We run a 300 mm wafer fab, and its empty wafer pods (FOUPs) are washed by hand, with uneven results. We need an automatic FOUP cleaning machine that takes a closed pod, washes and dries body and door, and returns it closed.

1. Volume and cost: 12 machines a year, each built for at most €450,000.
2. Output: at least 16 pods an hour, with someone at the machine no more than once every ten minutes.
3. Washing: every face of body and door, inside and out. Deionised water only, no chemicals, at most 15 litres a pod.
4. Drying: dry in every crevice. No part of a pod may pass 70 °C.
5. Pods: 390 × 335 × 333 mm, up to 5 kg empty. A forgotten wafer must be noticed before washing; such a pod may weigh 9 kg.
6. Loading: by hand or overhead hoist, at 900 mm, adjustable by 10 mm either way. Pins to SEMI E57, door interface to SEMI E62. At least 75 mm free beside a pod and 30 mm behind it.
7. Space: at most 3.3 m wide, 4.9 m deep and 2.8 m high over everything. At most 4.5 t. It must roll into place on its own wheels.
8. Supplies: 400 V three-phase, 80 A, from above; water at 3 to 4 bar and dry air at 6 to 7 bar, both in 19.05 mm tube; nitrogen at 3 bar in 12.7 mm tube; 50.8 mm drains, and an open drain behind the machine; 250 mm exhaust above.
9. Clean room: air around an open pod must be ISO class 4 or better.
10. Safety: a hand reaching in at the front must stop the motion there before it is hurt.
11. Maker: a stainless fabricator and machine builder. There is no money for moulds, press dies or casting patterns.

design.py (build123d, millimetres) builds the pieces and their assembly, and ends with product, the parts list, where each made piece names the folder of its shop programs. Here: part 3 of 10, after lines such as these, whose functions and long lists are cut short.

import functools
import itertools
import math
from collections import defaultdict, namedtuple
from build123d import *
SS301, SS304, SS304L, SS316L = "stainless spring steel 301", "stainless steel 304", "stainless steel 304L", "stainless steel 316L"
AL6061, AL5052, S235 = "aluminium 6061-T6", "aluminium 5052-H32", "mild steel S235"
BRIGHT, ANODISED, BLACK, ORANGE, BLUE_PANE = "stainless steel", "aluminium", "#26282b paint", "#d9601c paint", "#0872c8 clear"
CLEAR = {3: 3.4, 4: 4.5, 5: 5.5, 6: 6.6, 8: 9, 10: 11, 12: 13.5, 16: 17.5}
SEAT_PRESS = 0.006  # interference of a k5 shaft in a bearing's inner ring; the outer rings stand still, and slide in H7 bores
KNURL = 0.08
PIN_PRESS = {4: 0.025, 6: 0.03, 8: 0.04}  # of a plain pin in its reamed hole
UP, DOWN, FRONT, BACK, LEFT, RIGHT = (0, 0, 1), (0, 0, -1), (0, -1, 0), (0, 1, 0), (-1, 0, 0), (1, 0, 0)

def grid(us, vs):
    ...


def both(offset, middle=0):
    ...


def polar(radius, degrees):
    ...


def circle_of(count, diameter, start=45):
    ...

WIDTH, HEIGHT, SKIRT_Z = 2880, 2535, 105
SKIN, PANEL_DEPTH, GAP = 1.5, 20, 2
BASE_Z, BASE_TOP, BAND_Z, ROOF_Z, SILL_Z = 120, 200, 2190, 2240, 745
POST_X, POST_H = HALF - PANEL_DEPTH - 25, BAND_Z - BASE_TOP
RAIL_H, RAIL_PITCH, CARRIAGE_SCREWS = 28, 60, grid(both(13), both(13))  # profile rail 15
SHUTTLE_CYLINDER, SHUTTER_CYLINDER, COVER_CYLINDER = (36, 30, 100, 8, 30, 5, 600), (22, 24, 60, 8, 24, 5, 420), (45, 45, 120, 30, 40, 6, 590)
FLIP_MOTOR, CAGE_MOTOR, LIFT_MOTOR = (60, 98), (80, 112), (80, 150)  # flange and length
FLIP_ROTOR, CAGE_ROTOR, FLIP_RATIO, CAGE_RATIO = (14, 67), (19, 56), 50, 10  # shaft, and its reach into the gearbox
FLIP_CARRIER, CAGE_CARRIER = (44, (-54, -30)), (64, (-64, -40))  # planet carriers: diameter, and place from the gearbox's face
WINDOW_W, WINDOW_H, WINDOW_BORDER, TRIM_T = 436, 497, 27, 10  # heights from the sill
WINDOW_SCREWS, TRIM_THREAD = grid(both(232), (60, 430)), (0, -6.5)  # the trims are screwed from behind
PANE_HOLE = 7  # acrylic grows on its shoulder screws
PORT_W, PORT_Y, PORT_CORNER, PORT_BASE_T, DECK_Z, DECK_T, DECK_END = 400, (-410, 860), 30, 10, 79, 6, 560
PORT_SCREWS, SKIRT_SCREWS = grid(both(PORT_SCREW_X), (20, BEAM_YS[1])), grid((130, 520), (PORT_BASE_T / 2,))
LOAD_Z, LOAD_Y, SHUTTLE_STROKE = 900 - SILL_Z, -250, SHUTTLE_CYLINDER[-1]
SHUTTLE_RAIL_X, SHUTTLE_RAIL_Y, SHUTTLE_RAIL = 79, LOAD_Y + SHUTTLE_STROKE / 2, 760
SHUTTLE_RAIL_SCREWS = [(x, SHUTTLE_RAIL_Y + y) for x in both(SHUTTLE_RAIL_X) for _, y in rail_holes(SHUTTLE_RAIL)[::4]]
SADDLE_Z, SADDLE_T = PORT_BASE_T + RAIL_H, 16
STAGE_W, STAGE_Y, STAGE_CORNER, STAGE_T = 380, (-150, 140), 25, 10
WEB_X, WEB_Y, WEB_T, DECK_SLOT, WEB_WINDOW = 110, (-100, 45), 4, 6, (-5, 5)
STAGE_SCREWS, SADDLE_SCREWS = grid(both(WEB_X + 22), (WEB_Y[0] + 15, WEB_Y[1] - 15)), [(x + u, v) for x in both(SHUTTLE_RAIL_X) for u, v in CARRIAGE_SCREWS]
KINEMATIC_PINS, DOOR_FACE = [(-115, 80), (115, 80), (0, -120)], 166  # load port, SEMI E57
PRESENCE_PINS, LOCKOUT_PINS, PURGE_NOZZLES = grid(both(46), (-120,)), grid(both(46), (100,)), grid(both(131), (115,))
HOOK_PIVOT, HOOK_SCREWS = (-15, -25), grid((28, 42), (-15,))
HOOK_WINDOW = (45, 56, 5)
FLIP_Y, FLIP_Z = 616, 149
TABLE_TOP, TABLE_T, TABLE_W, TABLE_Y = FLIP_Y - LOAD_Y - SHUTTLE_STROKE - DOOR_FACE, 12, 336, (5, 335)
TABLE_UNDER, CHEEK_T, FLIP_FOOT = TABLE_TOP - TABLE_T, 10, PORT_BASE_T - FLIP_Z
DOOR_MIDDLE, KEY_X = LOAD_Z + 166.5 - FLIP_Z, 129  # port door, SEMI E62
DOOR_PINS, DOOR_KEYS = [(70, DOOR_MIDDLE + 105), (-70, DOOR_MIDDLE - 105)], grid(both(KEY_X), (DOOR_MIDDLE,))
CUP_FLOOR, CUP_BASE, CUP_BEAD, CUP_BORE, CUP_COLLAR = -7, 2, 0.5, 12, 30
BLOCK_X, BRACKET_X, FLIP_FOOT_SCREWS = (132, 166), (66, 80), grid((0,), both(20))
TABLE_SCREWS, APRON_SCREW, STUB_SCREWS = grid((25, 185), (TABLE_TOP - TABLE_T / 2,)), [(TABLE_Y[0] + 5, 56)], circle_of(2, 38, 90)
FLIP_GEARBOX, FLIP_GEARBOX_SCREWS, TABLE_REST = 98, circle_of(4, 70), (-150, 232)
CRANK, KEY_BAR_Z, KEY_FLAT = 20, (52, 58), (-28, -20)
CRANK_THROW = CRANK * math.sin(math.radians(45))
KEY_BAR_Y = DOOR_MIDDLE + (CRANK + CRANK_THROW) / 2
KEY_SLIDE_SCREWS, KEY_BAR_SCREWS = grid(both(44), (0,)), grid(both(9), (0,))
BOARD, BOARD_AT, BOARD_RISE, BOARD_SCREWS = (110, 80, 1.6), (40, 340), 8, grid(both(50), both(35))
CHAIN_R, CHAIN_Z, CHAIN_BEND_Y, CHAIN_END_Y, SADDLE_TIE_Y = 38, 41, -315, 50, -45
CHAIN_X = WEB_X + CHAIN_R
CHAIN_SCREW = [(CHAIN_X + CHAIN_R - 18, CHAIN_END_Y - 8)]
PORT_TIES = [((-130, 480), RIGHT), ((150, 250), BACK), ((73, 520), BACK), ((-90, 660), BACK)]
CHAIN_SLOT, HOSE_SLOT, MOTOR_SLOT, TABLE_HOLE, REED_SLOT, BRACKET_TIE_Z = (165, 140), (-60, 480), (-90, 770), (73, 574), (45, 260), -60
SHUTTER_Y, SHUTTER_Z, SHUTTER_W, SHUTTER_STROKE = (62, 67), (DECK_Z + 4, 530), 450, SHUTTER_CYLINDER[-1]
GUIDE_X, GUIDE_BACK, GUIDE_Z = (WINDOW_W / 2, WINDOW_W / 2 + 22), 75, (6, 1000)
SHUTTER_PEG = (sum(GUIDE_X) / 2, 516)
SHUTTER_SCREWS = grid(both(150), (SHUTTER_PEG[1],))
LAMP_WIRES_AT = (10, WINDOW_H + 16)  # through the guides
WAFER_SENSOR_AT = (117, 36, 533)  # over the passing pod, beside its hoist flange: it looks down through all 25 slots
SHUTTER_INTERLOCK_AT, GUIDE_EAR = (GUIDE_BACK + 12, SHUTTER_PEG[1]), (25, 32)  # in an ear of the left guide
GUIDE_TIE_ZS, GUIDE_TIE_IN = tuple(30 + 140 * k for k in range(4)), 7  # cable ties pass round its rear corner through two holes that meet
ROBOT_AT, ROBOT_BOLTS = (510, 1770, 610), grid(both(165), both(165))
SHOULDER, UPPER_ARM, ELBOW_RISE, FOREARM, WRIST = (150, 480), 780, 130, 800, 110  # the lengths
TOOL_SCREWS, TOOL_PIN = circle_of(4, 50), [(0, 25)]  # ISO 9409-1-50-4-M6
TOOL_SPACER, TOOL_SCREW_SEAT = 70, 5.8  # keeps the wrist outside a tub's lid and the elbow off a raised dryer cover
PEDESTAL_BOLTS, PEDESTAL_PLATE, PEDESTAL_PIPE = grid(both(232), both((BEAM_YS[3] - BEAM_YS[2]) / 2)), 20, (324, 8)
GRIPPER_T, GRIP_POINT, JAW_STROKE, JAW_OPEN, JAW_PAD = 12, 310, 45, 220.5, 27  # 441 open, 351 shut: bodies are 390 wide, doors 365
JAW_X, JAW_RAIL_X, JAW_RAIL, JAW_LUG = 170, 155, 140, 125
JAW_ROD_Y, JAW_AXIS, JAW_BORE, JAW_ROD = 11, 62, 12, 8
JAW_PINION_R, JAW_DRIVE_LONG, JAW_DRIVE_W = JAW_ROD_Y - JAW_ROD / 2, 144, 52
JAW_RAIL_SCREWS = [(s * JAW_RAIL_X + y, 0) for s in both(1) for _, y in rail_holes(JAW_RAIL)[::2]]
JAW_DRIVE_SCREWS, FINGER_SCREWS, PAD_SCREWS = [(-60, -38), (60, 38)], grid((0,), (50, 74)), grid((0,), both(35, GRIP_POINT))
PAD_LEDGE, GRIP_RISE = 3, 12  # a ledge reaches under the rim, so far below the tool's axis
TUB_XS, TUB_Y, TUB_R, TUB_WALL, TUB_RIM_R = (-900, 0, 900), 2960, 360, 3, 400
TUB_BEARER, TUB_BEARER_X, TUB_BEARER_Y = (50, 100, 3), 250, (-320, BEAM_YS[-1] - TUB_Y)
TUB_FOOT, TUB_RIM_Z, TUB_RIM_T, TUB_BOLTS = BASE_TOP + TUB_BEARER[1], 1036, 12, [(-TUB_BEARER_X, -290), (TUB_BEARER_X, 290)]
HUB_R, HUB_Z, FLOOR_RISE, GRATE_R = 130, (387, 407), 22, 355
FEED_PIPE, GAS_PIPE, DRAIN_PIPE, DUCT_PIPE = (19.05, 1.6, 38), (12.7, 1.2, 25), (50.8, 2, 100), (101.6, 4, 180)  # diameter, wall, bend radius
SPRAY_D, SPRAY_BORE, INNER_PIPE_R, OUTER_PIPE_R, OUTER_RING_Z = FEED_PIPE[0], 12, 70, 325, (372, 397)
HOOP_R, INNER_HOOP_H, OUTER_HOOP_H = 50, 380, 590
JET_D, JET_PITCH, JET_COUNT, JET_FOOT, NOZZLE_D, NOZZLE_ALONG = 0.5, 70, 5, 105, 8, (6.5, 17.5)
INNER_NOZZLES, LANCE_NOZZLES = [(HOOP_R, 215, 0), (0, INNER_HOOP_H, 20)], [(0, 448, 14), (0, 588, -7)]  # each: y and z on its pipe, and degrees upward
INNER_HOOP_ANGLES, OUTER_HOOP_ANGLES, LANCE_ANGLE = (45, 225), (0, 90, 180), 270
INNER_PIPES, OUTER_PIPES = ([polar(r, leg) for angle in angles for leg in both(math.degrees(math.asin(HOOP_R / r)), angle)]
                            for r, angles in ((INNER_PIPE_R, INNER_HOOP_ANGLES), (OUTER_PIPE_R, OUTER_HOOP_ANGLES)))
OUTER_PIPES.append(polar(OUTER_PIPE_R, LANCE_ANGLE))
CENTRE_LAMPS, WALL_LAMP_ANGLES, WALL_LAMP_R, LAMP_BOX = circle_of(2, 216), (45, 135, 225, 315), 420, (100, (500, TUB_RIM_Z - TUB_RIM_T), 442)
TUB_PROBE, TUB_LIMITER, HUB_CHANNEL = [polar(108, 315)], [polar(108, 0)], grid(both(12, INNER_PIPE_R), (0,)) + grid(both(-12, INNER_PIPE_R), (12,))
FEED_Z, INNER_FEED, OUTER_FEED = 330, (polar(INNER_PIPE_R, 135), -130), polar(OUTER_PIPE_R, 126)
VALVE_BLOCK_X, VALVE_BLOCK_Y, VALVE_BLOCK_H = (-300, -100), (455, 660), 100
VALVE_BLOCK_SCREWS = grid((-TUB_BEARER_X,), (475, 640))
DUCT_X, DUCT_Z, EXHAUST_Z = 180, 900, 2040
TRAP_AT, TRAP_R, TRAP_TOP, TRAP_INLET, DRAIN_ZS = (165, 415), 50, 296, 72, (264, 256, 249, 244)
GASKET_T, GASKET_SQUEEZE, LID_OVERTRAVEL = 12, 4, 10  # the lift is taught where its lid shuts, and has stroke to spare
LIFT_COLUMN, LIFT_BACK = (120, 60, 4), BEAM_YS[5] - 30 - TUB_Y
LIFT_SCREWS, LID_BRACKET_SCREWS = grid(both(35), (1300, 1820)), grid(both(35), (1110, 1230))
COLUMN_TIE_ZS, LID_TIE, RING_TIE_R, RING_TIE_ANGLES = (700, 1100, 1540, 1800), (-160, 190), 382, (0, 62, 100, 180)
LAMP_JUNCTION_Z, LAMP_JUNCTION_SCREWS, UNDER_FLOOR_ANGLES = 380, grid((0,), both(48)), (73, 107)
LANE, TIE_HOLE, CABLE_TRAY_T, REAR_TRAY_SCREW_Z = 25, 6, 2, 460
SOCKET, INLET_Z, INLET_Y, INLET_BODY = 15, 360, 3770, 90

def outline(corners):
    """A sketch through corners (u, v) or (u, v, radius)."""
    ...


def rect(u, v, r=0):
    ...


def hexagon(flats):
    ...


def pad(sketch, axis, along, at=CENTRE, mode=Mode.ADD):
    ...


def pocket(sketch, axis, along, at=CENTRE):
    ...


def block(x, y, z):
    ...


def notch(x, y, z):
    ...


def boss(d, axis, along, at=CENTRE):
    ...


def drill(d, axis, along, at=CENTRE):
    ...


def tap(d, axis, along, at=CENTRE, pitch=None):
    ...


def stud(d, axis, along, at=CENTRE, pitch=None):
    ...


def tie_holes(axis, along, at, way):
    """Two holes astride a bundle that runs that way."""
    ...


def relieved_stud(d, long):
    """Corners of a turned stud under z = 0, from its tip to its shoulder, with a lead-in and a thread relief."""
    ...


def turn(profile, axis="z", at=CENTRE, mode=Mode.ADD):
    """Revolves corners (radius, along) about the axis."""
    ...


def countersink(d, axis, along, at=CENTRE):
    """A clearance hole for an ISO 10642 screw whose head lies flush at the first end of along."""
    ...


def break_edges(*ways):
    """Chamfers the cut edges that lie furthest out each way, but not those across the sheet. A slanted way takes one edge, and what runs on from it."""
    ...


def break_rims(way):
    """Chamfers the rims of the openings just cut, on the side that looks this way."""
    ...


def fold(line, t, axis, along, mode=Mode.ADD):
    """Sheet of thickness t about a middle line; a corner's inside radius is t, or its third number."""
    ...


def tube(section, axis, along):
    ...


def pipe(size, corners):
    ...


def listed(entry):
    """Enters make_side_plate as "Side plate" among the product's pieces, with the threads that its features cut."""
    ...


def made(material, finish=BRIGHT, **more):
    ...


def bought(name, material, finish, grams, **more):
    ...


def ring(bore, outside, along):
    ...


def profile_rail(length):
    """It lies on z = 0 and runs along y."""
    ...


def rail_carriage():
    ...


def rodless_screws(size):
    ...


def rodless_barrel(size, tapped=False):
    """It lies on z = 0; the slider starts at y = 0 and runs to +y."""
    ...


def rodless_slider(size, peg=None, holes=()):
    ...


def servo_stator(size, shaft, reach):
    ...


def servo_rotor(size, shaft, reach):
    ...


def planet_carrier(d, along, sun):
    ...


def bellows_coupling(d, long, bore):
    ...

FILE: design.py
# ======== Load port and shuttle
@made(AL6061, ANODISED)
def make_port_base():
    (y0, y1), half, through = PORT_Y, PORT_W / 2 - 2, (0, PORT_BASE_T)
    feet = [(x, FLIP_Y + y) for x in (*both(sum(BLOCK_X) / 2), sum(BRACKET_X) / 2) for _, y in FLIP_FOOT_SCREWS]
    with BuildPart() as p:
        pad(outline([(-half, y0 + 2, PORT_CORNER - 2), (half, y0 + 2, PORT_CORNER - 2), (half, y1, 5), (-half, y1, 5)]), "z", through)
        drill(CLEAR[6], "z", through, PORT_SCREWS + feet)
        tap(4, "z", through, SHUTTLE_RAIL_SCREWS)
        tap(5, "z", through, [(x, LOAD_Y + y) for x, y in rodless_screws(SHUTTLE_CYLINDER)])
        tap(8, "z", through, [(TABLE_REST[0], FLIP_Y + TABLE_REST[1])])
        for s in both(1):
            tap(4, "x", (s * half, s * (half - 8)), SKIRT_SCREWS)
        tap(3, "z", through, [(BOARD_AT[0] + x, BOARD_AT[1] + y) for x, y in BOARD_SCREWS])
        tap(5, "z", through, CHAIN_SCREW)
        for size, at in (((36, 70, 18), CHAIN_SLOT), ((70, 24, 12), HOSE_SLOT), ((64, 50, 18), MOTOR_SLOT), ((34, 56, 12), REED_SLOT)):
            pocket(rect(*size), "z", through, [at])
        drill(16, "z", through, [TABLE_HOLE])
        for at, way in PORT_TIES:
            tie_holes("z", through, [at], way)
    return p.part


SHUTTLE_GUIDE = "profile rail and carriage 15, standard, 760 long, 11.4 kN"


@bought(SHUTTLE_GUIDE, "bearing steel", "bright steel", 1100)
def make_shuttle_rail():
    return profile_rail(SHUTTLE_RAIL)


@bought(SHUTTLE_GUIDE, "bearing steel", "bright steel", 180)
def make_shuttle_carriage():
    return rail_carriage()


SHUTTLE_DRIVE = "rodless air cylinder 25 x 600, cushioned, two reed switches"


@bought(SHUTTLE_DRIVE, "aluminium", ANODISED, 1500)
def make_shuttle_cylinder():
    return rodless_barrel(SHUTTLE_CYLINDER)


@bought(SHUTTLE_DRIVE, "aluminium", ANODISED, 260)
def make_shuttle_piston():
    return rodless_slider(SHUTTLE_CYLINDER, peg=10)


@made(AL6061, ANODISED)
def make_shuttle_saddle():
    with BuildPart() as p:
        pad(rect(204, WEB_Y, 6), "z", (0, SADDLE_T))
        notch(50, WEB_Y, (0, 11))
        pocket(rect(14, 10.1, 5.05), "z", (0, SADDLE_T))  # the cylinder's peg floats sideways
        drill(CLEAR[4], "z", (0, SADDLE_T), SADDLE_SCREWS)
        pocket(rect((86, 120), 14, 7), "z", (SADDLE_T - 3, SADDLE_T), [(0, SADDLE_TIE_Y)])  # the chain's tie passes under the carrier
        drill(TIE_HOLE, "z", (0, SADDLE_T), [(93, SADDLE_TIE_Y)])
    return p.part


@made(SS304)
def make_stage_carrier():
    high, m, brim = LOAD_Z - STAGE_T - SADDLE_Z - SADDLE_T, WEB_T / 2, WEB_X + 32
    with BuildPart() as p:
        fold([(-brim, high - m), (-WEB_X, high - m), (-WEB_X, m), (WEB_X, m), (WEB_X, high - m), (brim, high - m)], WEB_T, "y", WEB_Y)
        notch(both(2 * WEB_T, WEB_X), WEB_WINDOW, (0, high - 4 * WEB_T))
        drill(CLEAR[4], "z", (0, WEB_T), SADDLE_SCREWS)
        drill(18, "z", (0, WEB_T))
        tap(5, "z", (high, high - WEB_T), STAGE_SCREWS)
    return p.part


@made(AL5052, ANODISED)
def make_port_skirt():
    side, front = PORT_W / 2 - 1, PORT_Y[0] + 1
    with BuildPart() as p:
        fold([(-side, DECK_END), (-side, front, PORT_CORNER - 2), (side, front, PORT_CORNER - 2), (side, DECK_END)], 2, "z", (0, DECK_Z - DECK_T))
        break_edges(DOWN)
        drill(CLEAR[4], "x", PORT_W, SKIRT_SCREWS)
    return p.part


@made(AL5052, ANODISED)
def make_port_deck():
    """Its slots are open at the rear, so the cover slides on from the front; the tongue between them stands on a leg."""
    half, m, through = PORT_W / 2, DECK_T / 2, (-DECK_T, 0)
    with BuildPart() as p:
        pad(outline([(-half, PORT_Y[0], PORT_CORNER), (half, PORT_Y[0], PORT_CORNER), (half, DECK_END), (-half, DECK_END)]), "z", through)
        notch(2 * WEB_X, (0, DECK_END), through)
        pocket(rect(DECK_SLOT, (LOAD_Y + WEB_Y[0] - 8, DECK_END + 10), DECK_SLOT / 2), "z", through, grid(both(WEB_X), (0,)))
        fold([(-10, -m), (DECK_END - m, -m, 1.5 * DECK_T), (DECK_END - m, PORT_BASE_T - DECK_Z)], DECK_T, "x", 2 * WEB_X - DECK_SLOT)
        break_edges(Vector(FRONT) + UP)
    return p.part


@made(AL6061, ANODISED)
def make_stage_plate():
    through = (0, -STAGE_T)
    with BuildPart() as p:
        pad(rect(STAGE_W - 4, (STAGE_Y[0] + 2, STAGE_Y[1] - 2), STAGE_CORNER - 2), "z", through)
        chamfer(p.edges().group_by(Axis.Z)[-1], 1)
        pocket(rect(*HOOK_WINDOW), "z", through)  # the hook rises here
        break_rims(UP)
        pocket(rect(76, 12, 3), "z", (0, -3), [(0, -138)])
        drill(8, "z", through, KINEMATIC_PINS)
        drill(4, "z", through, LOCKOUT_PINS)
        tap(8, "z", through, PRESENCE_PINS, pitch=1)
        tap(6, "z", through, PURGE_NOZZLES)
        tap(4, "z", (-STAGE_T, -3), HOOK_SCREWS)
        countersink(5, "z", through, STAGE_SCREWS)
    return p.part


@made(AL5052, ANODISED)
def make_stage_skirt():
    side, front, back, r = STAGE_W / 2 - 1, STAGE_Y[0] + 1, STAGE_Y[1] - 1, STAGE_CORNER - 2
    with BuildPart() as p:
        fold([(0.1, back), (side, back, r), (side, front, r), (-side, front, r), (-side, back, r), (-0.1, back)], 2, "z", (DECK_Z + 3 - LOAD_Z, -1))
        break_edges(UP)
    return p.part


@made("stainless steel 17-4PH")
def make_kinematic_pin():
    shank = (8 + PIN_PRESS[8]) / 2
    with BuildPart() as p:
        turn([(0, -9), (shank - 0.5, -9), (shank, -8), (shank, 0), (6, 0), (6, 8.5, 6), (1.5, 13, 2), (0, 13)])  # bears at 45 degrees
    return p.part


@made("stainless steel 17-4PH")
def make_lockout_pin():
    shank = (4 + PIN_PRESS[4]) / 2
    with BuildPart() as p:
        turn([(0, -9), (shank - 0.5, -9), (shank, -8), (shank, 0), (2.5, 0), (2.5, 24, 1), (0, 24)])
    return p.part


@bought("plunger switch M8, pod presence, 24 V", SS304, BRIGHT, 14)
def make_presence_switch():
    with BuildPart() as p:
        stud(8, "z", (0, -STAGE_T), pitch=1)
        pad(hexagon(13), "z", (-STAGE_T, -STAGE_T - 4))
        boss(8, "z", (-STAGE_T, -30))
        turn([(0, 0), (2.3, 0), (2.3, 11, 1.5), (0, 11)])
    return p.part


@bought("sprung purge nozzle M6 with FKM lip 13", SS304, "dark grey steel", 12)
def make_purge_nozzle():
    with BuildPart() as p:
        stud(6, "z", (0, -18))
        turn([(0, 0), (4, 0), (4, 15), (5.5, 15), (5, 21), (7, 25), (0, 25)])
        drill(3, "z", (-18, 25))
    return p.part


HOOK_DRIVE = "rotary vane air actuator 15, 90 degrees, 0.9 N m, two switches"


@bought(HOOK_DRIVE, "aluminium", ANODISED, 120)
def make_hook_actuator():
    with BuildPart() as p:
        pad(rect(30, 30, 3), "x", (10, 48))
        drill(6.1, "x", (10, 15))
        drill(CLEAR[4], "z", 30, [(x, 0) for x, _ in HOOK_SCREWS])
    return p.part


@bought(HOOK_DRIVE, "steel", "bright steel", 5)
def make_hook_actuator_shaft():
    with BuildPart() as p:
        boss(6 + KNURL, "x", (-8, 15))  # knurled in the hook
    return p.part

@made("PEEK", "#b9a98c plastic")
def make_hold_down_hook():
    with BuildPart() as p:
        pad(outline([(-7, -7, 6), (41, -7, 4), (41, 14, 2), (36, 14, 1), (35, 4, 3.5), (10, 4, 3.5), (7, 7, 2), (-7, 7, 6)]), "x", 16)
        drill(6, "x", 16)
    return p.part


@made("FR4", "green plastic")
def make_port_board():
    with BuildPart() as p:
        pad(rect(*BOARD[:2], 2), "z", (0, BOARD[2]))
        drill(3.2, "z", (0, BOARD[2]), BOARD_SCREWS)
    return p.part


@made("acetal (POM)", "black plastic")
def make_board_carrier():
    long, wide, _ = BOARD
    with BuildPart() as p:
        pad(rect(long + 4, wide + 4, 4), "z", (0, BOARD_RISE))
        pocket(rect(long - 6, wide - 6, 20), "z", (3, BOARD_RISE))
        drill(CLEAR[3], "z", (0, BOARD_RISE), BOARD_SCREWS)
    return p.part


@bought("drag chain 12 x 36 inside, R 38, travel 600, low-wear, to lie on its side, with end bracket", "PA6", "black plastic", 160)
def make_shuttle_chain():
    moving, fixed = both(CHAIN_R, CHAIN_X)
    line = lambda t: [(moving, CHAIN_BEND_Y + 8), *[(x, CHAIN_BEND_Y - CHAIN_R, CHAIN_R - t / 2) for x in (moving, fixed)], (fixed, CHAIN_END_Y)]
    with BuildPart() as p:
        fold(line(15), 15, "z", (PORT_BASE_T, CHAIN_Z + 11))
        fold(line(12), 12, "z", (PORT_BASE_T + 3, CHAIN_Z + 8), Mode.SUBTRACT)
        pocket(rect(10, (PORT_BASE_T + 3, CHAIN_Z + 8)), "x", both(8, fixed), [(y, 0) for y in range(CHAIN_BEND_Y + 10, CHAIN_END_Y - 20, 20)])
        pad(rect(22, 16), "z", (PORT_BASE_T, PORT_BASE_T + 3), CHAIN_SCREW)
        drill(CLEAR[5], "z", (PORT_BASE_T, PORT_BASE_T + 3), CHAIN_SCREW)
        block((fixed + 5.5, fixed + 7.5), (CHAIN_END_Y, CHAIN_END_Y + 25), both(5, CHAIN_Z))  # tongue for the tie
    return p.part


# ======== Flip table and door opener
def flip_stand(thick, top, corner):
    pad(outline([(-32, FLIP_FOOT), (32, FLIP_FOOT), (32, top, corner), (-32, top, corner)]), "x", thick)
    tap(6, "z", (FLIP_FOOT, FLIP_FOOT + 14), FLIP_FOOT_SCREWS)


@made(AL6061, ANODISED)
def make_flip_bearing_block():
    half = (BLOCK_X[1] - BLOCK_X[0]) / 2
    with BuildPart() as p:
        flip_stand(2 * half, 29, 10)
        drill(36, "x", 2 * half)
        drill(42, "x", (half - 12, half))  # H7 for bearing 6004
    return p.part


@made(AL6061, ANODISED)
def make_flip_motor_bracket():
    thick = BRACKET_X[1] - BRACKET_X[0]
    with BuildPart() as p:
        flip_stand(thick, 32, 7)
        drill(50, "x", thick)
        drill(CLEAR[5], "x", thick, FLIP_GEARBOX_SCREWS)
        drill(TIE_HOLE, "x", thick, [(-24, BRACKET_TIE_Z)])
    return p.part


@listed({"bought": "BEARING 6004"})
def make_flip_bearing_outer_ring():
    return ring(27.1, 42, (0, 12))


@listed({"bought": "BEARING 6004"})
def make_flip_bearing_inner_ring():
    return ring(20, 27, (0, 12))


FLIP_DRIVE = "AC servo motor 60 flange, 0.2 kW, 0.64 N m, 3000 rpm, one-cable encoder, brake, with planetary gearbox 60, 50:1"


@bought(FLIP_DRIVE, "aluminium and steel", "black paint", 2000)
def make_flip_motor():
    """The gearbox stands on the motor's flange."""
    face = FLIP_GEARBOX
    with BuildPart() as p:
        add(servo_stator(FLIP_MOTOR, *FLIP_ROTOR))
        pad(rect(60, 60, 6), "z", (0, face - 24))
        boss(56, "z", (face - 24, face - 10))
        pad(rect(60, 60, 4), "z", (face - 10, face))
        boss(49.96, "z", (face, face + 7))
        drill(16.1, "z", (face - 30, face + 7))
        drill(FLIP_ROTOR[0] + 0.1, "z", (0, face))
        drill(FLIP_CARRIER[0] + 1, "z", tuple(face + z for z in FLIP_CARRIER[1]))
        tap(5, "z", (face, face - 10), FLIP_GEARBOX_SCREWS)
    return p.part


@bought(FLIP_DRIVE, "steel C45", "steel", 350)
def make_flip_motor_rotor():
    return servo_rotor(FLIP_MOTOR, *FLIP_ROTOR)


@bought(FLIP_DRIVE, "steel C45", "steel", 360)
def make_flip_gearbox_shaft():
    with BuildPart() as p:
        boss(16, "z", (-30, 37))
        planet_carrier(*FLIP_CARRIER, FLIP_ROTOR[0])
    return p.part


@bought("bellows coupling 30 N m, 44 x 44, bore 16, clamp hubs", "aluminium", ANODISED, 170)
def make_flip_coupling():
    return bellows_coupling(44, 44, 16)


def flip_stub(driven):
    """Its flange seats on z = 0; it reaches in to -z."""
    shoulder, seat = BLOCK_X[1] - TABLE_W / 2 - CHEEK_T, (20 + SEAT_PRESS) / 2  # bearing 6004
    end = [(seat, shoulder - 13), (9, shoulder - 14), *([(8, shoulder - 14), (8, -69), (7, -70), (0, -70)] if driven else [(0, shoulder - 14)])]
    with BuildPart() as p:
        turn([(0, 6), (25, 6, 1), (25, 0), (12.49, 0), (12.49, shoulder + 1), (12, shoulder), (seat, shoulder), *end])
        drill(CLEAR[6], "z", (0, 6), STUB_SCREWS)
    return p.part


@made(SS304)
def make_flip_drive_stub():
    return flip_stub(True)


@made(SS304)
def make_flip_idle_stub():
    return flip_stub(False)


@made(AL6061, ANODISED)
def make_flip_cheek():
    """Countersunk from both sides, so that it serves left and right and no head stands in the gripper's way."""
    with BuildPart() as p:
        pad(outline([(-29, -29, 26), (24, -29, 30), (200, 74, 6), (200, TABLE_TOP - 1, 2), (0, TABLE_TOP - 1, 4), (-29, 12, 26)]), "x", CHEEK_T)
        drill(25, "x", CHEEK_T)
        tap(6, "x", CHEEK_T, STUB_SCREWS)
        for face in both(CHEEK_T / 2):
            countersink(5, "x", (face, 0), TABLE_SCREWS + APRON_SCREW)
    return p.part


@made(AL6061, ANODISED)
def make_flip_apron():
    with BuildPart() as p:
        block(TABLE_W, (TABLE_Y[0], TABLE_Y[0] + 10), (44, TABLE_UNDER))
        pocket(rect(72, 26, 13), "y", (0, 20), [(-84, 68)])  # for cables and hoses
        for s in both(1):
            tap(5, "x", (s * TABLE_W / 2, s * (TABLE_W / 2 - 12)), APRON_SCREW)
    return p.part


@made(AL6061, ANODISED)
def make_flip_table():
    through = (TABLE_UNDER, TABLE_TOP)
    with BuildPart() as p:
        pad(rect(TABLE_W, TABLE_Y, 3), "z", through)
        drill(8, "z", through, DOOR_KEYS)
        drill(15, "z", (TABLE_TOP - 3, TABLE_TOP), DOOR_KEYS)
        drill(8, "z", through, DOOR_PINS)
        drill(54, "z", (TABLE_TOP + CUP_FLOOR, TABLE_TOP), DOOR_PINS)
        tap(4, "z", (TABLE_UNDER, TABLE_UNDER + 9), [(x, KEY_BAR_Y) for x, _ in KEY_SLIDE_SCREWS])
        for s in both(1):
            tap(5, "x", (s * TABLE_W / 2, s * (TABLE_W / 2 - 12)), TABLE_SCREWS)
    return p.part


@made(AL6061, ANODISED)
def make_table_rest():
    with BuildPart() as p:
        turn([*relieved_stud(8, PORT_BASE_T + 2), (10, 0), (10, TABLE_UNDER - FLIP_FOOT, 3), (0, TABLE_UNDER - FLIP_FOOT)])
    return p.part


@made(SS304)
def make_door_pin():
    """The vacuum comes up its shank and out over the collar; its shoulder sets the squeeze of the cup's bead."""
    shank, under, top = (8 + PIN_PRESS[8]) / 2, CUP_FLOOR + CUP_BASE, CUP_FLOOR + CUP_BASE + 2
    collar = [(CUP_BORE / 2, CUP_FLOOR), (CUP_BORE / 2, under), (CUP_COLLAR / 2, under), (CUP_COLLAR / 2, top)]
    with BuildPart() as p:
        turn([(0, -TABLE_T - 1), (shank - 0.5, -TABLE_T - 1), (shank, -TABLE_T), (shank, CUP_FLOOR), *collar, (4.5, top), (4.5, 11, 3), (0, 11)])
        tap(5, "z", (-TABLE_T - 1, CUP_FLOOR))
        drill(4.2, "z", (CUP_FLOOR, 0))
        drill(2, "x", (0, 4.5), [(0, top / 2)])
    return p.part


@bought("flat suction cup 50, ring type, bore 12 with sealing bead", "silicone", "black rubber", 7)
def make_door_suction_cup():
    bore, base = CUP_BORE / 2 - 0.1, CUP_FLOOR + CUP_BASE
    with BuildPart() as p:
        turn([(bore, CUP_FLOOR), (18, CUP_FLOOR), (25, 0.5), (24, 1), (17, base), (bore + 2, base), (bore + 2, base + CUP_BEAD), (bore, base + CUP_BEAD)])
    return p.part


@made("stainless steel 17-4PH")
def make_latch_key():
    with BuildPart() as p:
        turn([(0, -38), (3.5, -38), (3.98, -37), (3.98, -3), (7, -3), (7, -0.5), (2.5, -0.5), (2.5, 5), (6.5, 5), (6.5, 9, 1), (0, 9)])
        pocket(rect(6, 14), "z", (5, 9), grid(both(5), (0,)))  # T head 13 x 4
        notch(8, (-4, -3.2), KEY_FLAT)  # flat for the set screw
    return p.part


@made(SS304)
def make_key_crank():
    """About the key's axis, from the table's face."""
    pin, foot = [(-CRANK_THROW, CRANK_THROW)], KEY_BAR_Z[1] + 1 - TABLE_TOP
    with BuildPart() as p:
        boss(18, "z", (foot, -TABLE_T - 0.1))
        pad(Rot(0, 0, 45) * rect(20, (-10, CRANK + 8), 10), "z", (foot, foot + 6))
        boss(6, "z", (foot - 8, foot), pin)
        drill(8, "z", (foot, 0))
        tap(4, "y", (-9, -3), [(0, -24)])
    return p.part


@made("bronze CuSn12", "bronze")
def make_key_bar():
    with BuildPart() as p:
        pad(rect(2 * KEY_X + 20, 24, 4), "z", (0, 6))
        pocket(rect(6.06, CRANK - CRANK_THROW + 8, 3.03), "z", (0, 6), grid(both(KEY_X), (0,)))
        drill(CLEAR[4], "z", (0, 6), KEY_BAR_SCREWS)
    return p.part


KEY_DRIVE = "electric slide actuator, 28 stepper motor with encoder, lead screw 6 x 1, stroke 30, 24 V, 120 N"


@bought(KEY_DRIVE, "aluminium and steel", "black paint", 380)
def make_key_actuator():
    with BuildPart() as p:
        block(104, 30, (-22, 0))
        pad(rect(28, (-28, 0), 3), "x", (52, 96))
        notch(62, 16.1, (-22, -8))
        drill(CLEAR[4], "z", (-22, 0), KEY_SLIDE_SCREWS)
        drill(8, "z", (-22, -9), KEY_SLIDE_SCREWS)
    return p.part


@bought(KEY_DRIVE, "steel", "bright steel", 60)
def make_key_actuator_carriage():
    with BuildPart() as p:
        block(30, 16, (KEY_BAR_Z[1] - TABLE_UNDER, -8))
        tap(4, "z", (KEY_BAR_Z[1] - TABLE_UNDER, -18), KEY_BAR_SCREWS)
    return p.part


# ======== Window and shutter
@made(AL6061, "#34363a paint")
def make_window_frame():
    half, top = WINDOW_W / 2 + WINDOW_BORDER, WINDOW_H + WINDOW_BORDER
    with BuildPart() as p:
        pad(outline([(-half, 0), (half, 0), (half, top, 12), (-half, top, 12)]), "y", (-TRIM_T, 0))
        pocket(rect(WINDOW_W, (-30, WINDOW_H), 12), "y", (-TRIM_T, 0))
        tap(4, "y", TRIM_THREAD, WINDOW_SCREWS)
    return p.part


def shutter_guide(side):
    screws = [at for at in WINDOW_SCREWS if at[0] > 0]
    with BuildPart() as p:
        block(GUIDE_X, (SKIN, GUIDE_BACK), GUIDE_Z)
        notch((GUIDE_X[0], SHUTTER_W / 2 + 1), (SHUTTER_Y[0] - 0.2, SHUTTER_Y[1] + 0.2), GUIDE_Z)
        drill(CLEAR[4], "y", (0, GUIDE_BACK), screws)
        drill(14, "x", GUIDE_X, [LAMP_WIRES_AT])
        if side > 0:
            tap(5, "y", (GUIDE_BACK, GUIDE_BACK - 14), [(SHUTTER_PEG[0], SHUTTER_PEG[1] + z) for _, z in rodless_screws(SHUTTER_CYLINDER)])
            r, end = TIE_HOLE / 2, GUIDE_BACK - GUIDE_TIE_IN - 4
            turn([(0, GUIDE_BACK), (r, GUIDE_BACK), (r, end), (0, end - 0.6 * r)], "y", grid((GUIDE_X[1] - GUIDE_TIE_IN,), GUIDE_TIE_ZS), Mode.SUBTRACT)
            drill(5, "x", (GUIDE_X[1], GUIDE_X[1] - GUIDE_TIE_IN), grid((GUIDE_BACK - GUIDE_TIE_IN,), GUIDE_TIE_ZS))
        else:
            tip, (z0, z1) = GUIDE_BACK + GUIDE_EAR[0], both(GUIDE_EAR[1] / 2, SHUTTER_PEG[1])
            pad(outline([(GUIDE_BACK - 1, z0 - 10), (GUIDE_BACK, z0 - 10), (GUIDE_BACK, z0, 8), (tip, z0, 8), (tip, z1, 8), (GUIDE_BACK, z1, 8), (GUIDE_BACK, z1 + 10), (GUIDE_BACK - 1, z1 + 10)]), "x", GUIDE_X)
            mirror(about=Plane.YZ, mode=Mode.REPLACE)
            tap(12, "x", (-GUIDE_X[0], -GUIDE_X[1]), [SHUTTER_INTERLOCK_AT], pitch=1)
    return p.part


@made("acetal (POM)", "black plastic")
def make_right_shutter_guide():
    return shutter_guide(1)


@made("acetal (POM)", "black plastic")
def make_left_shutter_guide():
    return shutter_guide(-1)


@made(SS304)
def make_sensor_angle():
    """About the sensor's seat."""
    foot = SKIN + 1.5 - WAFER_SENSOR_AT[1]
    with BuildPart() as p:
        fold([(foot, 26), (foot, -1.5), (14, -1.5)], 3, "x", 26)
        tap(12, "z", (0, -3), pitch=1)
    return p.part


@bought("laser reflex sensor M12 with background suppression, range 330, 24 V", "brass", "black plastic", 25)
def make_wafer_sensor():
    with BuildPart() as p:
        stud(12, "z", (0, -20), pitch=1)
        pad(hexagon(17), "z", (0, 4))
        boss(11, "z", (4, 22))
    return p.part


@made("acrylic", BLUE_PANE)
def make_shutter_pane():
    with BuildPart() as p:
        pad(rect(SHUTTER_W, SHUTTER_Z, 4), "y", SHUTTER_Y)
        drill(PANE_HOLE, "y", SHUTTER_Y, SHUTTER_SCREWS)
    return p.part


@made(SS304)
def make_shutter_bracket():
    front, back, flag = SHUTTER_Y[1] + 1.5, GUIDE_BACK + 34.5, PANEL_DEPTH - GUIDE_X[0]  # the safety switch senses the left flange of the shut shutter
    with BuildPart() as p:
        fold([(flag, GUIDE_BACK + GUIDE_EAR[0]), (flag, front), (205, front), (205, back), (242, back)], 3, "z", both(13, SHUTTER_PEG[1]))
        tap(5, "y", both(1.5, front), SHUTTER_SCREWS)
        drill(6.2, "y", both(1.5, back), [SHUTTER_PEG])
    return p.part


SHUTTER_DRIVE = "rodless air cylinder 16 x 420, cushioned, pilot check valves, two reed switches"


@bought(SHUTTER_DRIVE, "aluminium", ANODISED, 520)
def make_shutter_cylinder():
    return rodless_barrel(SHUTTER_CYLINDER)


@bought(SHUTTER_DRIVE, "aluminium", ANODISED, 80)
def make_shutter_piston():
    return rodless_slider(SHUTTER_CYLINDER, peg=6)


# ======== Robot and pedestal
@made(SS304)
def make_pedestal_pad():
    with BuildPart() as p:
        pad(rect(530, 440, 20), "z", (0, PEDESTAL_PLATE))
        pocket(rect(430, 320, 30), "z", (0, PEDESTAL_PLATE))
        tap(16, "z", (0, PEDESTAL_PLATE), PEDESTAL_BOLTS)
    return p.part


@made(SS304)
def make_pedestal_sole():
    """Under the two beams that carry the robot, with a levelling foot under each bolt of the pedestal."""
    through = (0, BASE_Z - SKIRT_Z)
    with BuildPart() as p:
        pad(rect(530, 440, 20), "z", through)
        pocket(rect(430, 320, 30), "z", through)
        break_edges(DOWN)
        tap(20, "z", through, PEDESTAL_BOLTS)
    return p.part


@made(S235, "white paint")
def make_pedestal_foot():
    with BuildPart() as p:
        pad(rect(530, 450, 20), "z", (0, PEDESTAL_PLATE))
        drill(200, "z", (0, PEDESTAL_PLATE))
        drill(CLEAR[16], "z", (0, PEDESTAL_PLATE), PEDESTAL_BOLTS)
    return p.part


@made(S235, "white paint")
def make_pedestal_tube():
    d, wall = PEDESTAL_PIPE
    return ring(d - 2 * wall, d, (0, ROBOT_AT[2] - BASE_TOP - 3 * PEDESTAL_PLATE))


@made(S235, "white paint")
def make_pedestal_top():
    with BuildPart() as p:
        pad(rect(420, 420, 20), "z", (-PEDESTAL_PLATE, 0))
        drill(200, "z", (-PEDESTAL_PLATE, 0))
        tap(16, "z", (-PEDESTAL_PLATE, 0), ROBOT_BOLTS)
    return p.part


ROBOT = "six-axis clean-room robot, 20 kg, reach 1730, servo motors with encoders, brakes and reducers, air lines and wires led inside to its flange"


@bought(ROBOT, "cast iron", ORANGE, 62000)
def make_robot_base():
    with BuildPart() as p:
        pad(rect(400, 400, 35), "z", (0, 25))
        turn([(0, 25), (190, 25), (165, 50, 30), (165, 200), (0, 200)])
        pad(rect(190, (40, 180), 12), "x", (-225, -100))  # connector box
        drill(CLEAR[16], "z", (0, 25), ROBOT_BOLTS)
    return p.part


@bought(ROBOT, "cast iron", ORANGE, 68000)
def make_robot_turret():
    x, z = SHOULDER
    screws = grid((x,), both(93, z))
    with BuildPart() as p:
        pad(outline([(-160, 240), (150, 240), (x + 105, z - 60, 30), (x - 70, z + 70, 30), (-20, 380, 30), (-160, 380, 10)]), "y", (-90, 130))
        turn([(0, 200), (170, 200), (170, 262, 20), (0, 262)])
        pad(rect((-30, 108), (100, 298), 20), "z", (235, 290))
        turn([(0, -90), (131, -90), (131, 160, 6), (122, 160), (117, 176, 8), (0, 176)], "y", [SHOULDER])
        drill(30, "y", (166, 176), screws)
        boss(13, "y", (166, 174), screws)
    return p.part


@bought(ROBOT, "aluminium and steel", BLACK, 18000)
def make_robot_base_motor():
    with BuildPart() as p:
        pad(rect((-21, 100), (182, 295), 12), "z", (290, 465))
        pad(rect((-18, 97), (185, 292), 14), "z", (465, 490))
        boss(40, "y", (295, 299), [(20, 430)])
        pad(rect((-150, -34), (-60, 128), 8), "z", (380, 615))  # cable box
        pipe((20, 6, 30), [(-72, 140, 440), (-72, 215, 440), (-15, 215, 440)])
        boss(24, "y", (128, 150), grid((-72,), (440, 550)))
    return p.part


@bought(ROBOT, "cast iron", ORANGE, 42000)
def make_robot_upper_arm():
    with BuildPart() as p:
        pad(outline([(-140, -148, 139), (UPPER_ARM + 98, -93, 95), (UPPER_ARM + 98, 93, 95), (-140, 148, 139)]), "y", (-215, -90))
        fillet(p.edges().group_by(Axis.Y)[0], 35)
    return p.part


@bought(ROBOT, "aluminium", ORANGE, 30000)
def make_robot_elbow():
    with BuildPart() as p:
        pad(outline([(-100, -100, 95), (70, -100, 95), (150, 50, 40), (230, 50, 15), (230, 210, 15), (-170, 210, 40), (-170, 70, 30), (-100, 40, 20)]), "y", 180)
        fillet(p.edges().group_by(Axis.Y)[-1], 12)
        boss(150, "x", (230, 250), [(0, ELBOW_RISE)])
    return p.part


@bought(ROBOT, "aluminium", ORANGE, 15000)
def make_robot_forearm():
    """About the wrist's centre."""
    with BuildPart() as p:
        pad(outline([(-260, -52, 15), (66, -68, 62), (66, 68, 62), (-260, 52, 15)]), "y", 160)
        fillet(p.edges().group_by(Axis.Y)[0] + p.edges().group_by(Axis.Y)[-1], 12)
        turn([(0, 250 - FOREARM), (72, 250 - FOREARM), (72, 320 - FOREARM, 40), (50, -330, 200), (50, -200), (0, -200)], "x")
        notch((-115, 80), 96, 160)
    return p.part


@bought(ROBOT, "aluminium", ORANGE, 4500)
def make_robot_wrist():
    with BuildPart() as p:
        boss(112, "y", 96)
        turn([(0, 0), (45, 0), (45, WRIST - 15, 5), (0, WRIST - 15)], "x")
    return p.part


@bought(ROBOT, "steel", "steel", 320)
def make_robot_flange():
    with BuildPart() as p:
        boss(63, "z", (-15, 0))
        drill(31.5, "z", (-6, 0))
        drill(6, "z", (-8, 0), TOOL_PIN)
        tap(6, "z", (0, -10), TOOL_SCREWS)
    return p.part


# ======== Gripper
@made(AL6061, ANODISED)
def make_tool_spacer():
    """Both ends are ISO 9409-1-50-4-M6."""
    with BuildPart() as p:
        turn([(10, -4), (15, -4), (15.74, -3), (15.74, 0), (31.5, 0), (31.5, TOOL_SPACER), (15.75, TOOL_SPACER), (15.75, TOOL_SPACER - 5), (10, TOOL_SPACER - 5)])
        drill(CLEAR[6], "z", (0, TOOL_SPACER), TOOL_SCREWS)
    return p.part


@made(AL6061, ANODISED)
def make_gripper_plate():
    through = (0, GRIPPER_T)
    with BuildPart() as p:
        pad(outline([(x, s * y, 8) for s in both(1) for x, y in [(-235, 24), (-60, 48), (60, 48), (235, 24)][::-s]]), "z", through)
        boss(31.48, "z", (-3, 0))
        drill(CLEAR[6], "z", through, TOOL_SCREWS)
        drill(11, "z", (TOOL_SCREW_SEAT, GRIPPER_T), TOOL_SCREWS)  # the heads lie under the jaw cylinder
        drill(CLEAR[5], "z", through, JAW_DRIVE_SCREWS)
        tap(4, "z", through, JAW_RAIL_SCREWS)
    return p.part


JAW_GUIDE = "profile rail and carriage 15, standard, 140 long, 11.4 kN"


@bought(JAW_GUIDE, "bearing steel", "bright steel", 200)
def make_jaw_rail():
    return profile_rail(JAW_RAIL)


@bought(JAW_GUIDE, "bearing steel", "bright steel", 180)
def make_jaw_carriage():
    return rail_carriage()


JAW_DRIVE = "wide parallel air gripper, two pistons 12 x 45 kept in step by rack and pinion, pilot check valves, two reed switches"


@bought(JAW_DRIVE, "aluminium", ANODISED, 850)
def make_jaw_cylinder():
    side, top, rods = JAW_DRIVE_W / 2, JAW_AXIS + 16, grid(both(JAW_ROD_Y), (JAW_AXIS,))
    half = [(45, GRIPPER_T), (45, GRIPPER_T + 14, 3), (side, GRIPPER_T + 14, 3), (side, top, 4)]
    with BuildPart() as p:
        pad(outline(half + [(-y, *rest) for y, *rest in half[::-1]]), "x", JAW_DRIVE_LONG)
        drill(JAW_ROD + 0.1, "x", JAW_DRIVE_LONG, rods)
        for s, rod in zip(both(1), rods):
            drill(JAW_BORE, "x", (s * 8, s * (18 + JAW_STROKE)), [rod])
        drill(2 * JAW_PINION_R + 1, "z", both(6, JAW_AXIS))
        drill(5.05, "z", both(12, JAW_AXIS))
        tap(5, "z", (GRIPPER_T, GRIPPER_T + 11), JAW_DRIVE_SCREWS)
    return p.part


@bought(JAW_DRIVE, "steel", "bright steel", 56)
def make_jaw_cylinder_rod():
    at = [(JAW_ROD_Y, JAW_AXIS)]
    with BuildPart() as p:
        boss(JAW_BORE - 0.1, "x", (8 + JAW_STROKE, 18 + JAW_STROKE), at)
        boss(JAW_ROD, "x", (-10, JAW_LUG), at)
        tap(5, "x", (JAW_LUG, JAW_LUG - 12), at)
    return p.part


@bought(JAW_DRIVE, "steel", "bright steel", 12)
def make_jaw_pinion():
    with BuildPart() as p:
        boss(2 * JAW_PINION_R - 0.1, "z", both(6, JAW_AXIS))
        boss(5, "z", both(11, JAW_AXIS))
    return p.part


@made(AL6061, ANODISED)
def make_jaw_slide():
    foot, end = GRIPPER_T + RAIL_H, JAW_OPEN + JAW_PAD
    with BuildPart() as p:
        block((JAW_LUG, end), 36, (foot, foot + 42))
        pocket(rect((JAW_LUG + 10, end - 14), (foot + 11, foot + 60), 5.5), "y", 36)
        drill(CLEAR[4], "z", (foot, foot + 11), [(JAW_X + u, v) for u, v in CARRIAGE_SCREWS])
        drill(CLEAR[5], "x", (JAW_LUG, JAW_LUG + 10), [(JAW_ROD_Y, JAW_AXIS)])
        tap(6, "x", (end, end - 19), FINGER_SCREWS)
    return p.part


@made(AL6061, ANODISED)
def make_gripper_finger():
    edge = [(15, GRIPPER_T + RAIL_H, 5), (15, 110, 40), (10, 190, 40), (10, GRIP_POINT + 55, 5)]
    with BuildPart() as p:
        pad(outline(edge + [(-y, z, r) for y, z, r in edge[::-1]]), "x", (0, 12))
        countersink(6, "x", (12, 0), FINGER_SCREWS + PAD_SCREWS)
    return p.part


@made("PEEK", "#b9a98c plastic")
def make_finger_pad():
    with BuildPart() as p:
        pad(rect((-GRIP_RISE - 4, 10), both(55, GRIP_POINT), 2), "x", (-PAD_LEDGE, JAW_PAD))
        notch((-PAD_LEDGE, 0), (-GRIP_RISE, 10), both(55, GRIP_POINT))
        tap(6, "x", (JAW_PAD, JAW_PAD - 16), PAD_SCREWS)
    return p.part


# ======== Wash tub, electropolished where it is wetted
@made(SS304)
def make_tub_bearer():
    top = TUB_BEARER[1] / 2
    with BuildPart() as p:
        tube(TUB_BEARER, "y", TUB_BEARER_Y)
        tap(6, "z", (top, top - 3), [(0, y) for _, y in TUB_BOLTS + VALVE_BLOCK_SCREWS])
    return p.part


@made(SS304)
def make_lift_column():
    with BuildPart() as p:
        tube(LIFT_COLUMN, "z", (0, POST_H))
        for d, wall in ((CLEAR[8], (-30, 0)), (16, (0, 30))):  # the lift is screwed from inside
            drill(d, "y", wall, [(x, z - BASE_TOP) for x, z in LIFT_SCREWS])
        tap(5, "y", (-30, -26), [(0, REAR_TRAY_SCREW_Z - BASE_TOP)])
        tap(5, "x", (60, 56), [(y, LAMP_JUNCTION_Z + z - BASE_TOP) for y, z in LAMP_JUNCTION_SCREWS])
        tie_holes("x", (-60, -56), [(0, z - BASE_TOP) for z in COLUMN_TIE_ZS], UP)
    return p.part


@made(SS316L)
def make_tub_shell():
    """From its foot ring."""
    wide, (z0, z1), _ = LAMP_BOX
    window = rect(wide - 4, (z0 + 2 - TUB_FOOT, z1 - 10 - TUB_FOOT), 2)
    outlet = Plane((0, 0, DUCT_Z - TUB_FOOT), z_dir=tub_duct_path()[0]) * Face(Wire.make_circle(DUCT_PIPE[0] / 2))
    with BuildPart() as p:
        add(ring(2 * TUB_R, 2 * (TUB_R + TUB_WALL), (0, TUB_RIM_Z - TUB_FOOT)))
        for angle in WALL_LAMP_ANGLES:
            extrude(Rot(0, 0, angle + 90) * (Plane.XZ * window), amount=TUB_RIM_R, mode=Mode.SUBTRACT)
        extrude(outlet, amount=TUB_RIM_R, mode=Mode.SUBTRACT)
        for angle in UNDER_FLOOR_ANGLES:  # the lamps' leads and the feed pipes leave here
            revolve(Rot(0, 0, angle) * (Plane.XZ * rect(both(10, TUB_R), (12, 60))), Axis.Z, 20, mode=Mode.SUBTRACT)
    return p.part


@made(SS316L)
def make_tub_foot_ring():
    with BuildPart() as p:
        add(ring(2 * (TUB_R + TUB_WALL), 2 * TUB_RIM_R, (0, 8)))
        drill(CLEAR[6], "z", (0, 8), TUB_BOLTS)
        drill(TIE_HOLE, "z", (0, 8), [polar(r, angle) for r in both(10, RING_TIE_R) for angle in RING_TIE_ANGLES])
    return p.part


@made(SS316L)
def make_tub_rim():
    """Four lobes close the lamp housings and carry the lamps."""
    wide, _, reach = LAMP_BOX
    through = (0, -TUB_RIM_T)
    with BuildPart() as p:
        boss(2 * TUB_RIM_R, "z", through)
        for angle in WALL_LAMP_ANGLES:
            pad(Rot(0, 0, angle) * rect((0, reach + 5), wide + 10, 10), "z", through)
        drill(2 * (TUB_R + TUB_WALL), "z", through)
        tap(24, "z", through, [polar(WALL_LAMP_R, angle) for angle in WALL_LAMP_ANGLES], pitch=1.5)
    return p.part


@made("foam", "black rubber")
def make_tub_gasket():
    """Soft closed-cell EPDM sponge of 15 kPa: the lid's own weight and 300 N of its drive squeeze it by a third."""
    return ring(2 * TUB_R + 14, 2 * TUB_R + 66, (0, GASKET_T))


@made(SS316L)
def make_tub_floor():
    with BuildPart() as p:
        turn([(HUB_R, 0), (HUB_R, -TUB_WALL), (TUB_R, FLOOR_RISE - TUB_WALL), (TUB_R, FLOOR_RISE)])
        drill(SPRAY_D, "z", (0, FLOOR_RISE), OUTER_PIPES)
    return p.part


@made(SS316L)
def make_tub_hub():
    """The drain, and a ring channel that feeds the inner pipes."""
    through = (0, HUB_Z[1] - HUB_Z[0])
    with BuildPart() as p:
        add(ring(DRAIN_PIPE[0], 2 * HUB_R, through))
        turn(HUB_CHANNEL, mode=Mode.SUBTRACT)
        drill(SPRAY_BORE, "z", through, INNER_PIPES)
        tap(20, "z", through, CENTRE_LAMPS + TUB_LIMITER, pitch=1)
        tap(12, "z", through, TUB_PROBE, pitch=1)
    return p.part


@made(SS316L)
def make_hub_cover():
    with BuildPart() as p:
        add(ring(2 * INNER_PIPE_R - 36, 2 * INNER_PIPE_R + 36, (-3, 0)))
        drill(FEED_PIPE[0], "z", (-3, 0), INNER_FEED[:1])
    return p.part


def hoop_places(radius, angles, jets):
    """Hoops with their legs on a circle about the tub's axis, and their jets turned so far from outward."""
    return [Rot(0, 0, angle) * Pos(math.sqrt(radius ** 2 - HOOP_R ** 2), 0, 0) * Rot(0, 0, jets) for angle in angles]


INNER_HOOPS, OUTER_HOOPS = hoop_places(INNER_PIPE_R, INNER_HOOP_ANGLES, 0), hoop_places(OUTER_PIPE_R, OUTER_HOOP_ANGLES, 180)


@made(SS316L)
def make_tub_grate():
    with BuildPart() as p:
        add(ring(2 * HUB_R, 2 * GRATE_R, (0, 2)))
        for place in OUTER_HOOPS:
            pocket(place * rect(22, 2 * HOOP_R + 22, 11), "z", (0, 2))
        drill(40, "z", (0, 2), OUTER_PIPES[-1:])
        drill(18, "z", (0, 2), [at for d in (330, 410, 490, 570) for at in circle_of(24, d, 0)])
    return p.part


@made(SS316L)
def make_outer_manifold():
    high = OUTER_RING_Z[1] - OUTER_RING_Z[0]
    section = lambda wall: [(OUTER_PIPE_R + u * (high / 2 - wall), high / 2 + v * (high / 2 - wall), 3 - wall) for u, v in ((-1, -1), (1, -1), (1, 1), (-1, 1))]
    with BuildPart() as p:
        turn(section(0))
        turn(section(2), mode=Mode.SUBTRACT)
        drill(SPRAY_BORE, "z", (high - 3, high), OUTER_PIPES)
        drill(15, "z", (0, 3), [OUTER_FEED])
    return p.part


def aims(outlets):
    """Places on a spray pipe's middle line, whose z axes look along +x and so many degrees upward."""
    return [Pos(0, y, z) * Rot(0, 90 - rise, 0) for y, z, rise in outlets]


def spray_holes(d, outlets):
    for place in aims(outlets):
        extrude(place * Face(Wire.make_circle(d / 2)), amount=SPRAY_D, mode=Mode.SUBTRACT)


def jet_row(y, stagger):
    return [(y, JET_FOOT + JET_PITCH * (k + stagger), 0) for k in range(JET_COUNT)]


def spray_hoop(high):
    """It stands on z = 0 and sprays toward +x."""
    pipe((*FEED_PIPE[:2], HOOP_R), [(0, -HOOP_R, 0), (0, -HOOP_R, high), (0, HOOP_R, high), (0, HOOP_R, 0)])

@made(SS316L)
def make_outer_spray_hoop():
    with BuildPart() as p:
        spray_hoop(OUTER_HOOP_H)
        spray_holes(JET_D, [*jet_row(-HOOP_R, 0), *jet_row(HOOP_R, 0.5), (0, OUTER_HOOP_H, -15)])  # the last looks down on the door's seal
    return p.part


@made(SS316L)
def make_inner_spray_hoop():
    with BuildPart() as p:
        spray_hoop(INNER_HOOP_H)
        spray_holes(NOZZLE_D, INNER_NOZZLES)
        spray_holes(JET_D, [(0, INNER_HOOP_H, 145)])  # at the middle of the pod's back wall
    return p.part


@bought("weld-in flat fan nozzle 8 x 11, 120 degrees, 0.8 L/min at 3 bar", SS316L, BRIGHT, 3)
def make_fan_nozzle():
    """From its pipe's middle line; the fan spreads along x."""
    start, tip = NOZZLE_ALONG
    with BuildPart() as p:
        turn([(2, start), (NOZZLE_D / 2, start), (NOZZLE_D / 2, tip, 1), (0.55, tip), (0.55, tip - 2.5), (2, tip - 4)])
        pocket(outline([(-1, tip), (1, tip), (0.2, tip - 1.8), (-0.2, tip - 1.8)]), "x", NOZZLE_D + 2)
    return p.part


LANCE_FLAT = 15


@made(SS316L)
def make_spray_lance():
    """The seventh outer pipe; its end is pressed shut and welded."""
    d, wall, _ = FEED_PIPE
    flat = OUTER_HOOP_H + 35
    taper, wide = flat - 1.2 * d, math.pi * (d - wall) / 2 + wall
    with BuildPart() as p:
        boss(d, "z", (0, taper))
        loft([Pos(0, 0, taper) * rect(d + 0.02, d + 0.01, d / 2), Pos(0, 0, flat) * rect(2 * wall + 0.01, wide, wall)])
        pad(rect(2 * wall, wide, wall), "z", (flat, flat + LANCE_FLAT))
        drill(d - 2 * wall, "z", (0, taper))
        spray_holes(JET_D, jet_row(0, 0.25))
        spray_holes(NOZZLE_D, LANCE_NOZZLES)  # at the middle of the door, from under and over it
    return p.part


def inner_feed_path():
    (x, y), out = INNER_FEED
    return [(x, y, HUB_Z[0] - FEED_Z), (x, y, 0), (out, 220, 0), (out, VALVE_BLOCK_Y[0] + SOCKET, 0)]


@made(SS316L)
def make_inner_feed_pipe():
    with BuildPart() as p:
        pipe(FEED_PIPE, inner_feed_path())
    return p.part


def outer_feed_path():
    x, y = OUTER_FEED
    return [(x, y, OUTER_RING_Z[0] - FEED_Z), (x, y, 0), (x, VALVE_BLOCK_Y[0] + SOCKET, 0)]


@made(SS316L)
def make_outer_feed_pipe():
    with BuildPart() as p:
        pipe(FEED_PIPE, outer_feed_path())
    return p.part


def tub_drain_path():
    (x, y), fall = TRAP_AT, DRAIN_ZS[1] - DRAIN_ZS[0]
    return [(0, 0, HUB_Z[1] - DRAIN_ZS[0]), (0, 0, 0), (x, 250, fall), (x, y - TRAP_INLET + SOCKET, fall)]


@made(SS316L)
def make_tub_drain():
    with BuildPart() as p:
        pipe(DRAIN_PIPE, tub_drain_path())
    return p.part
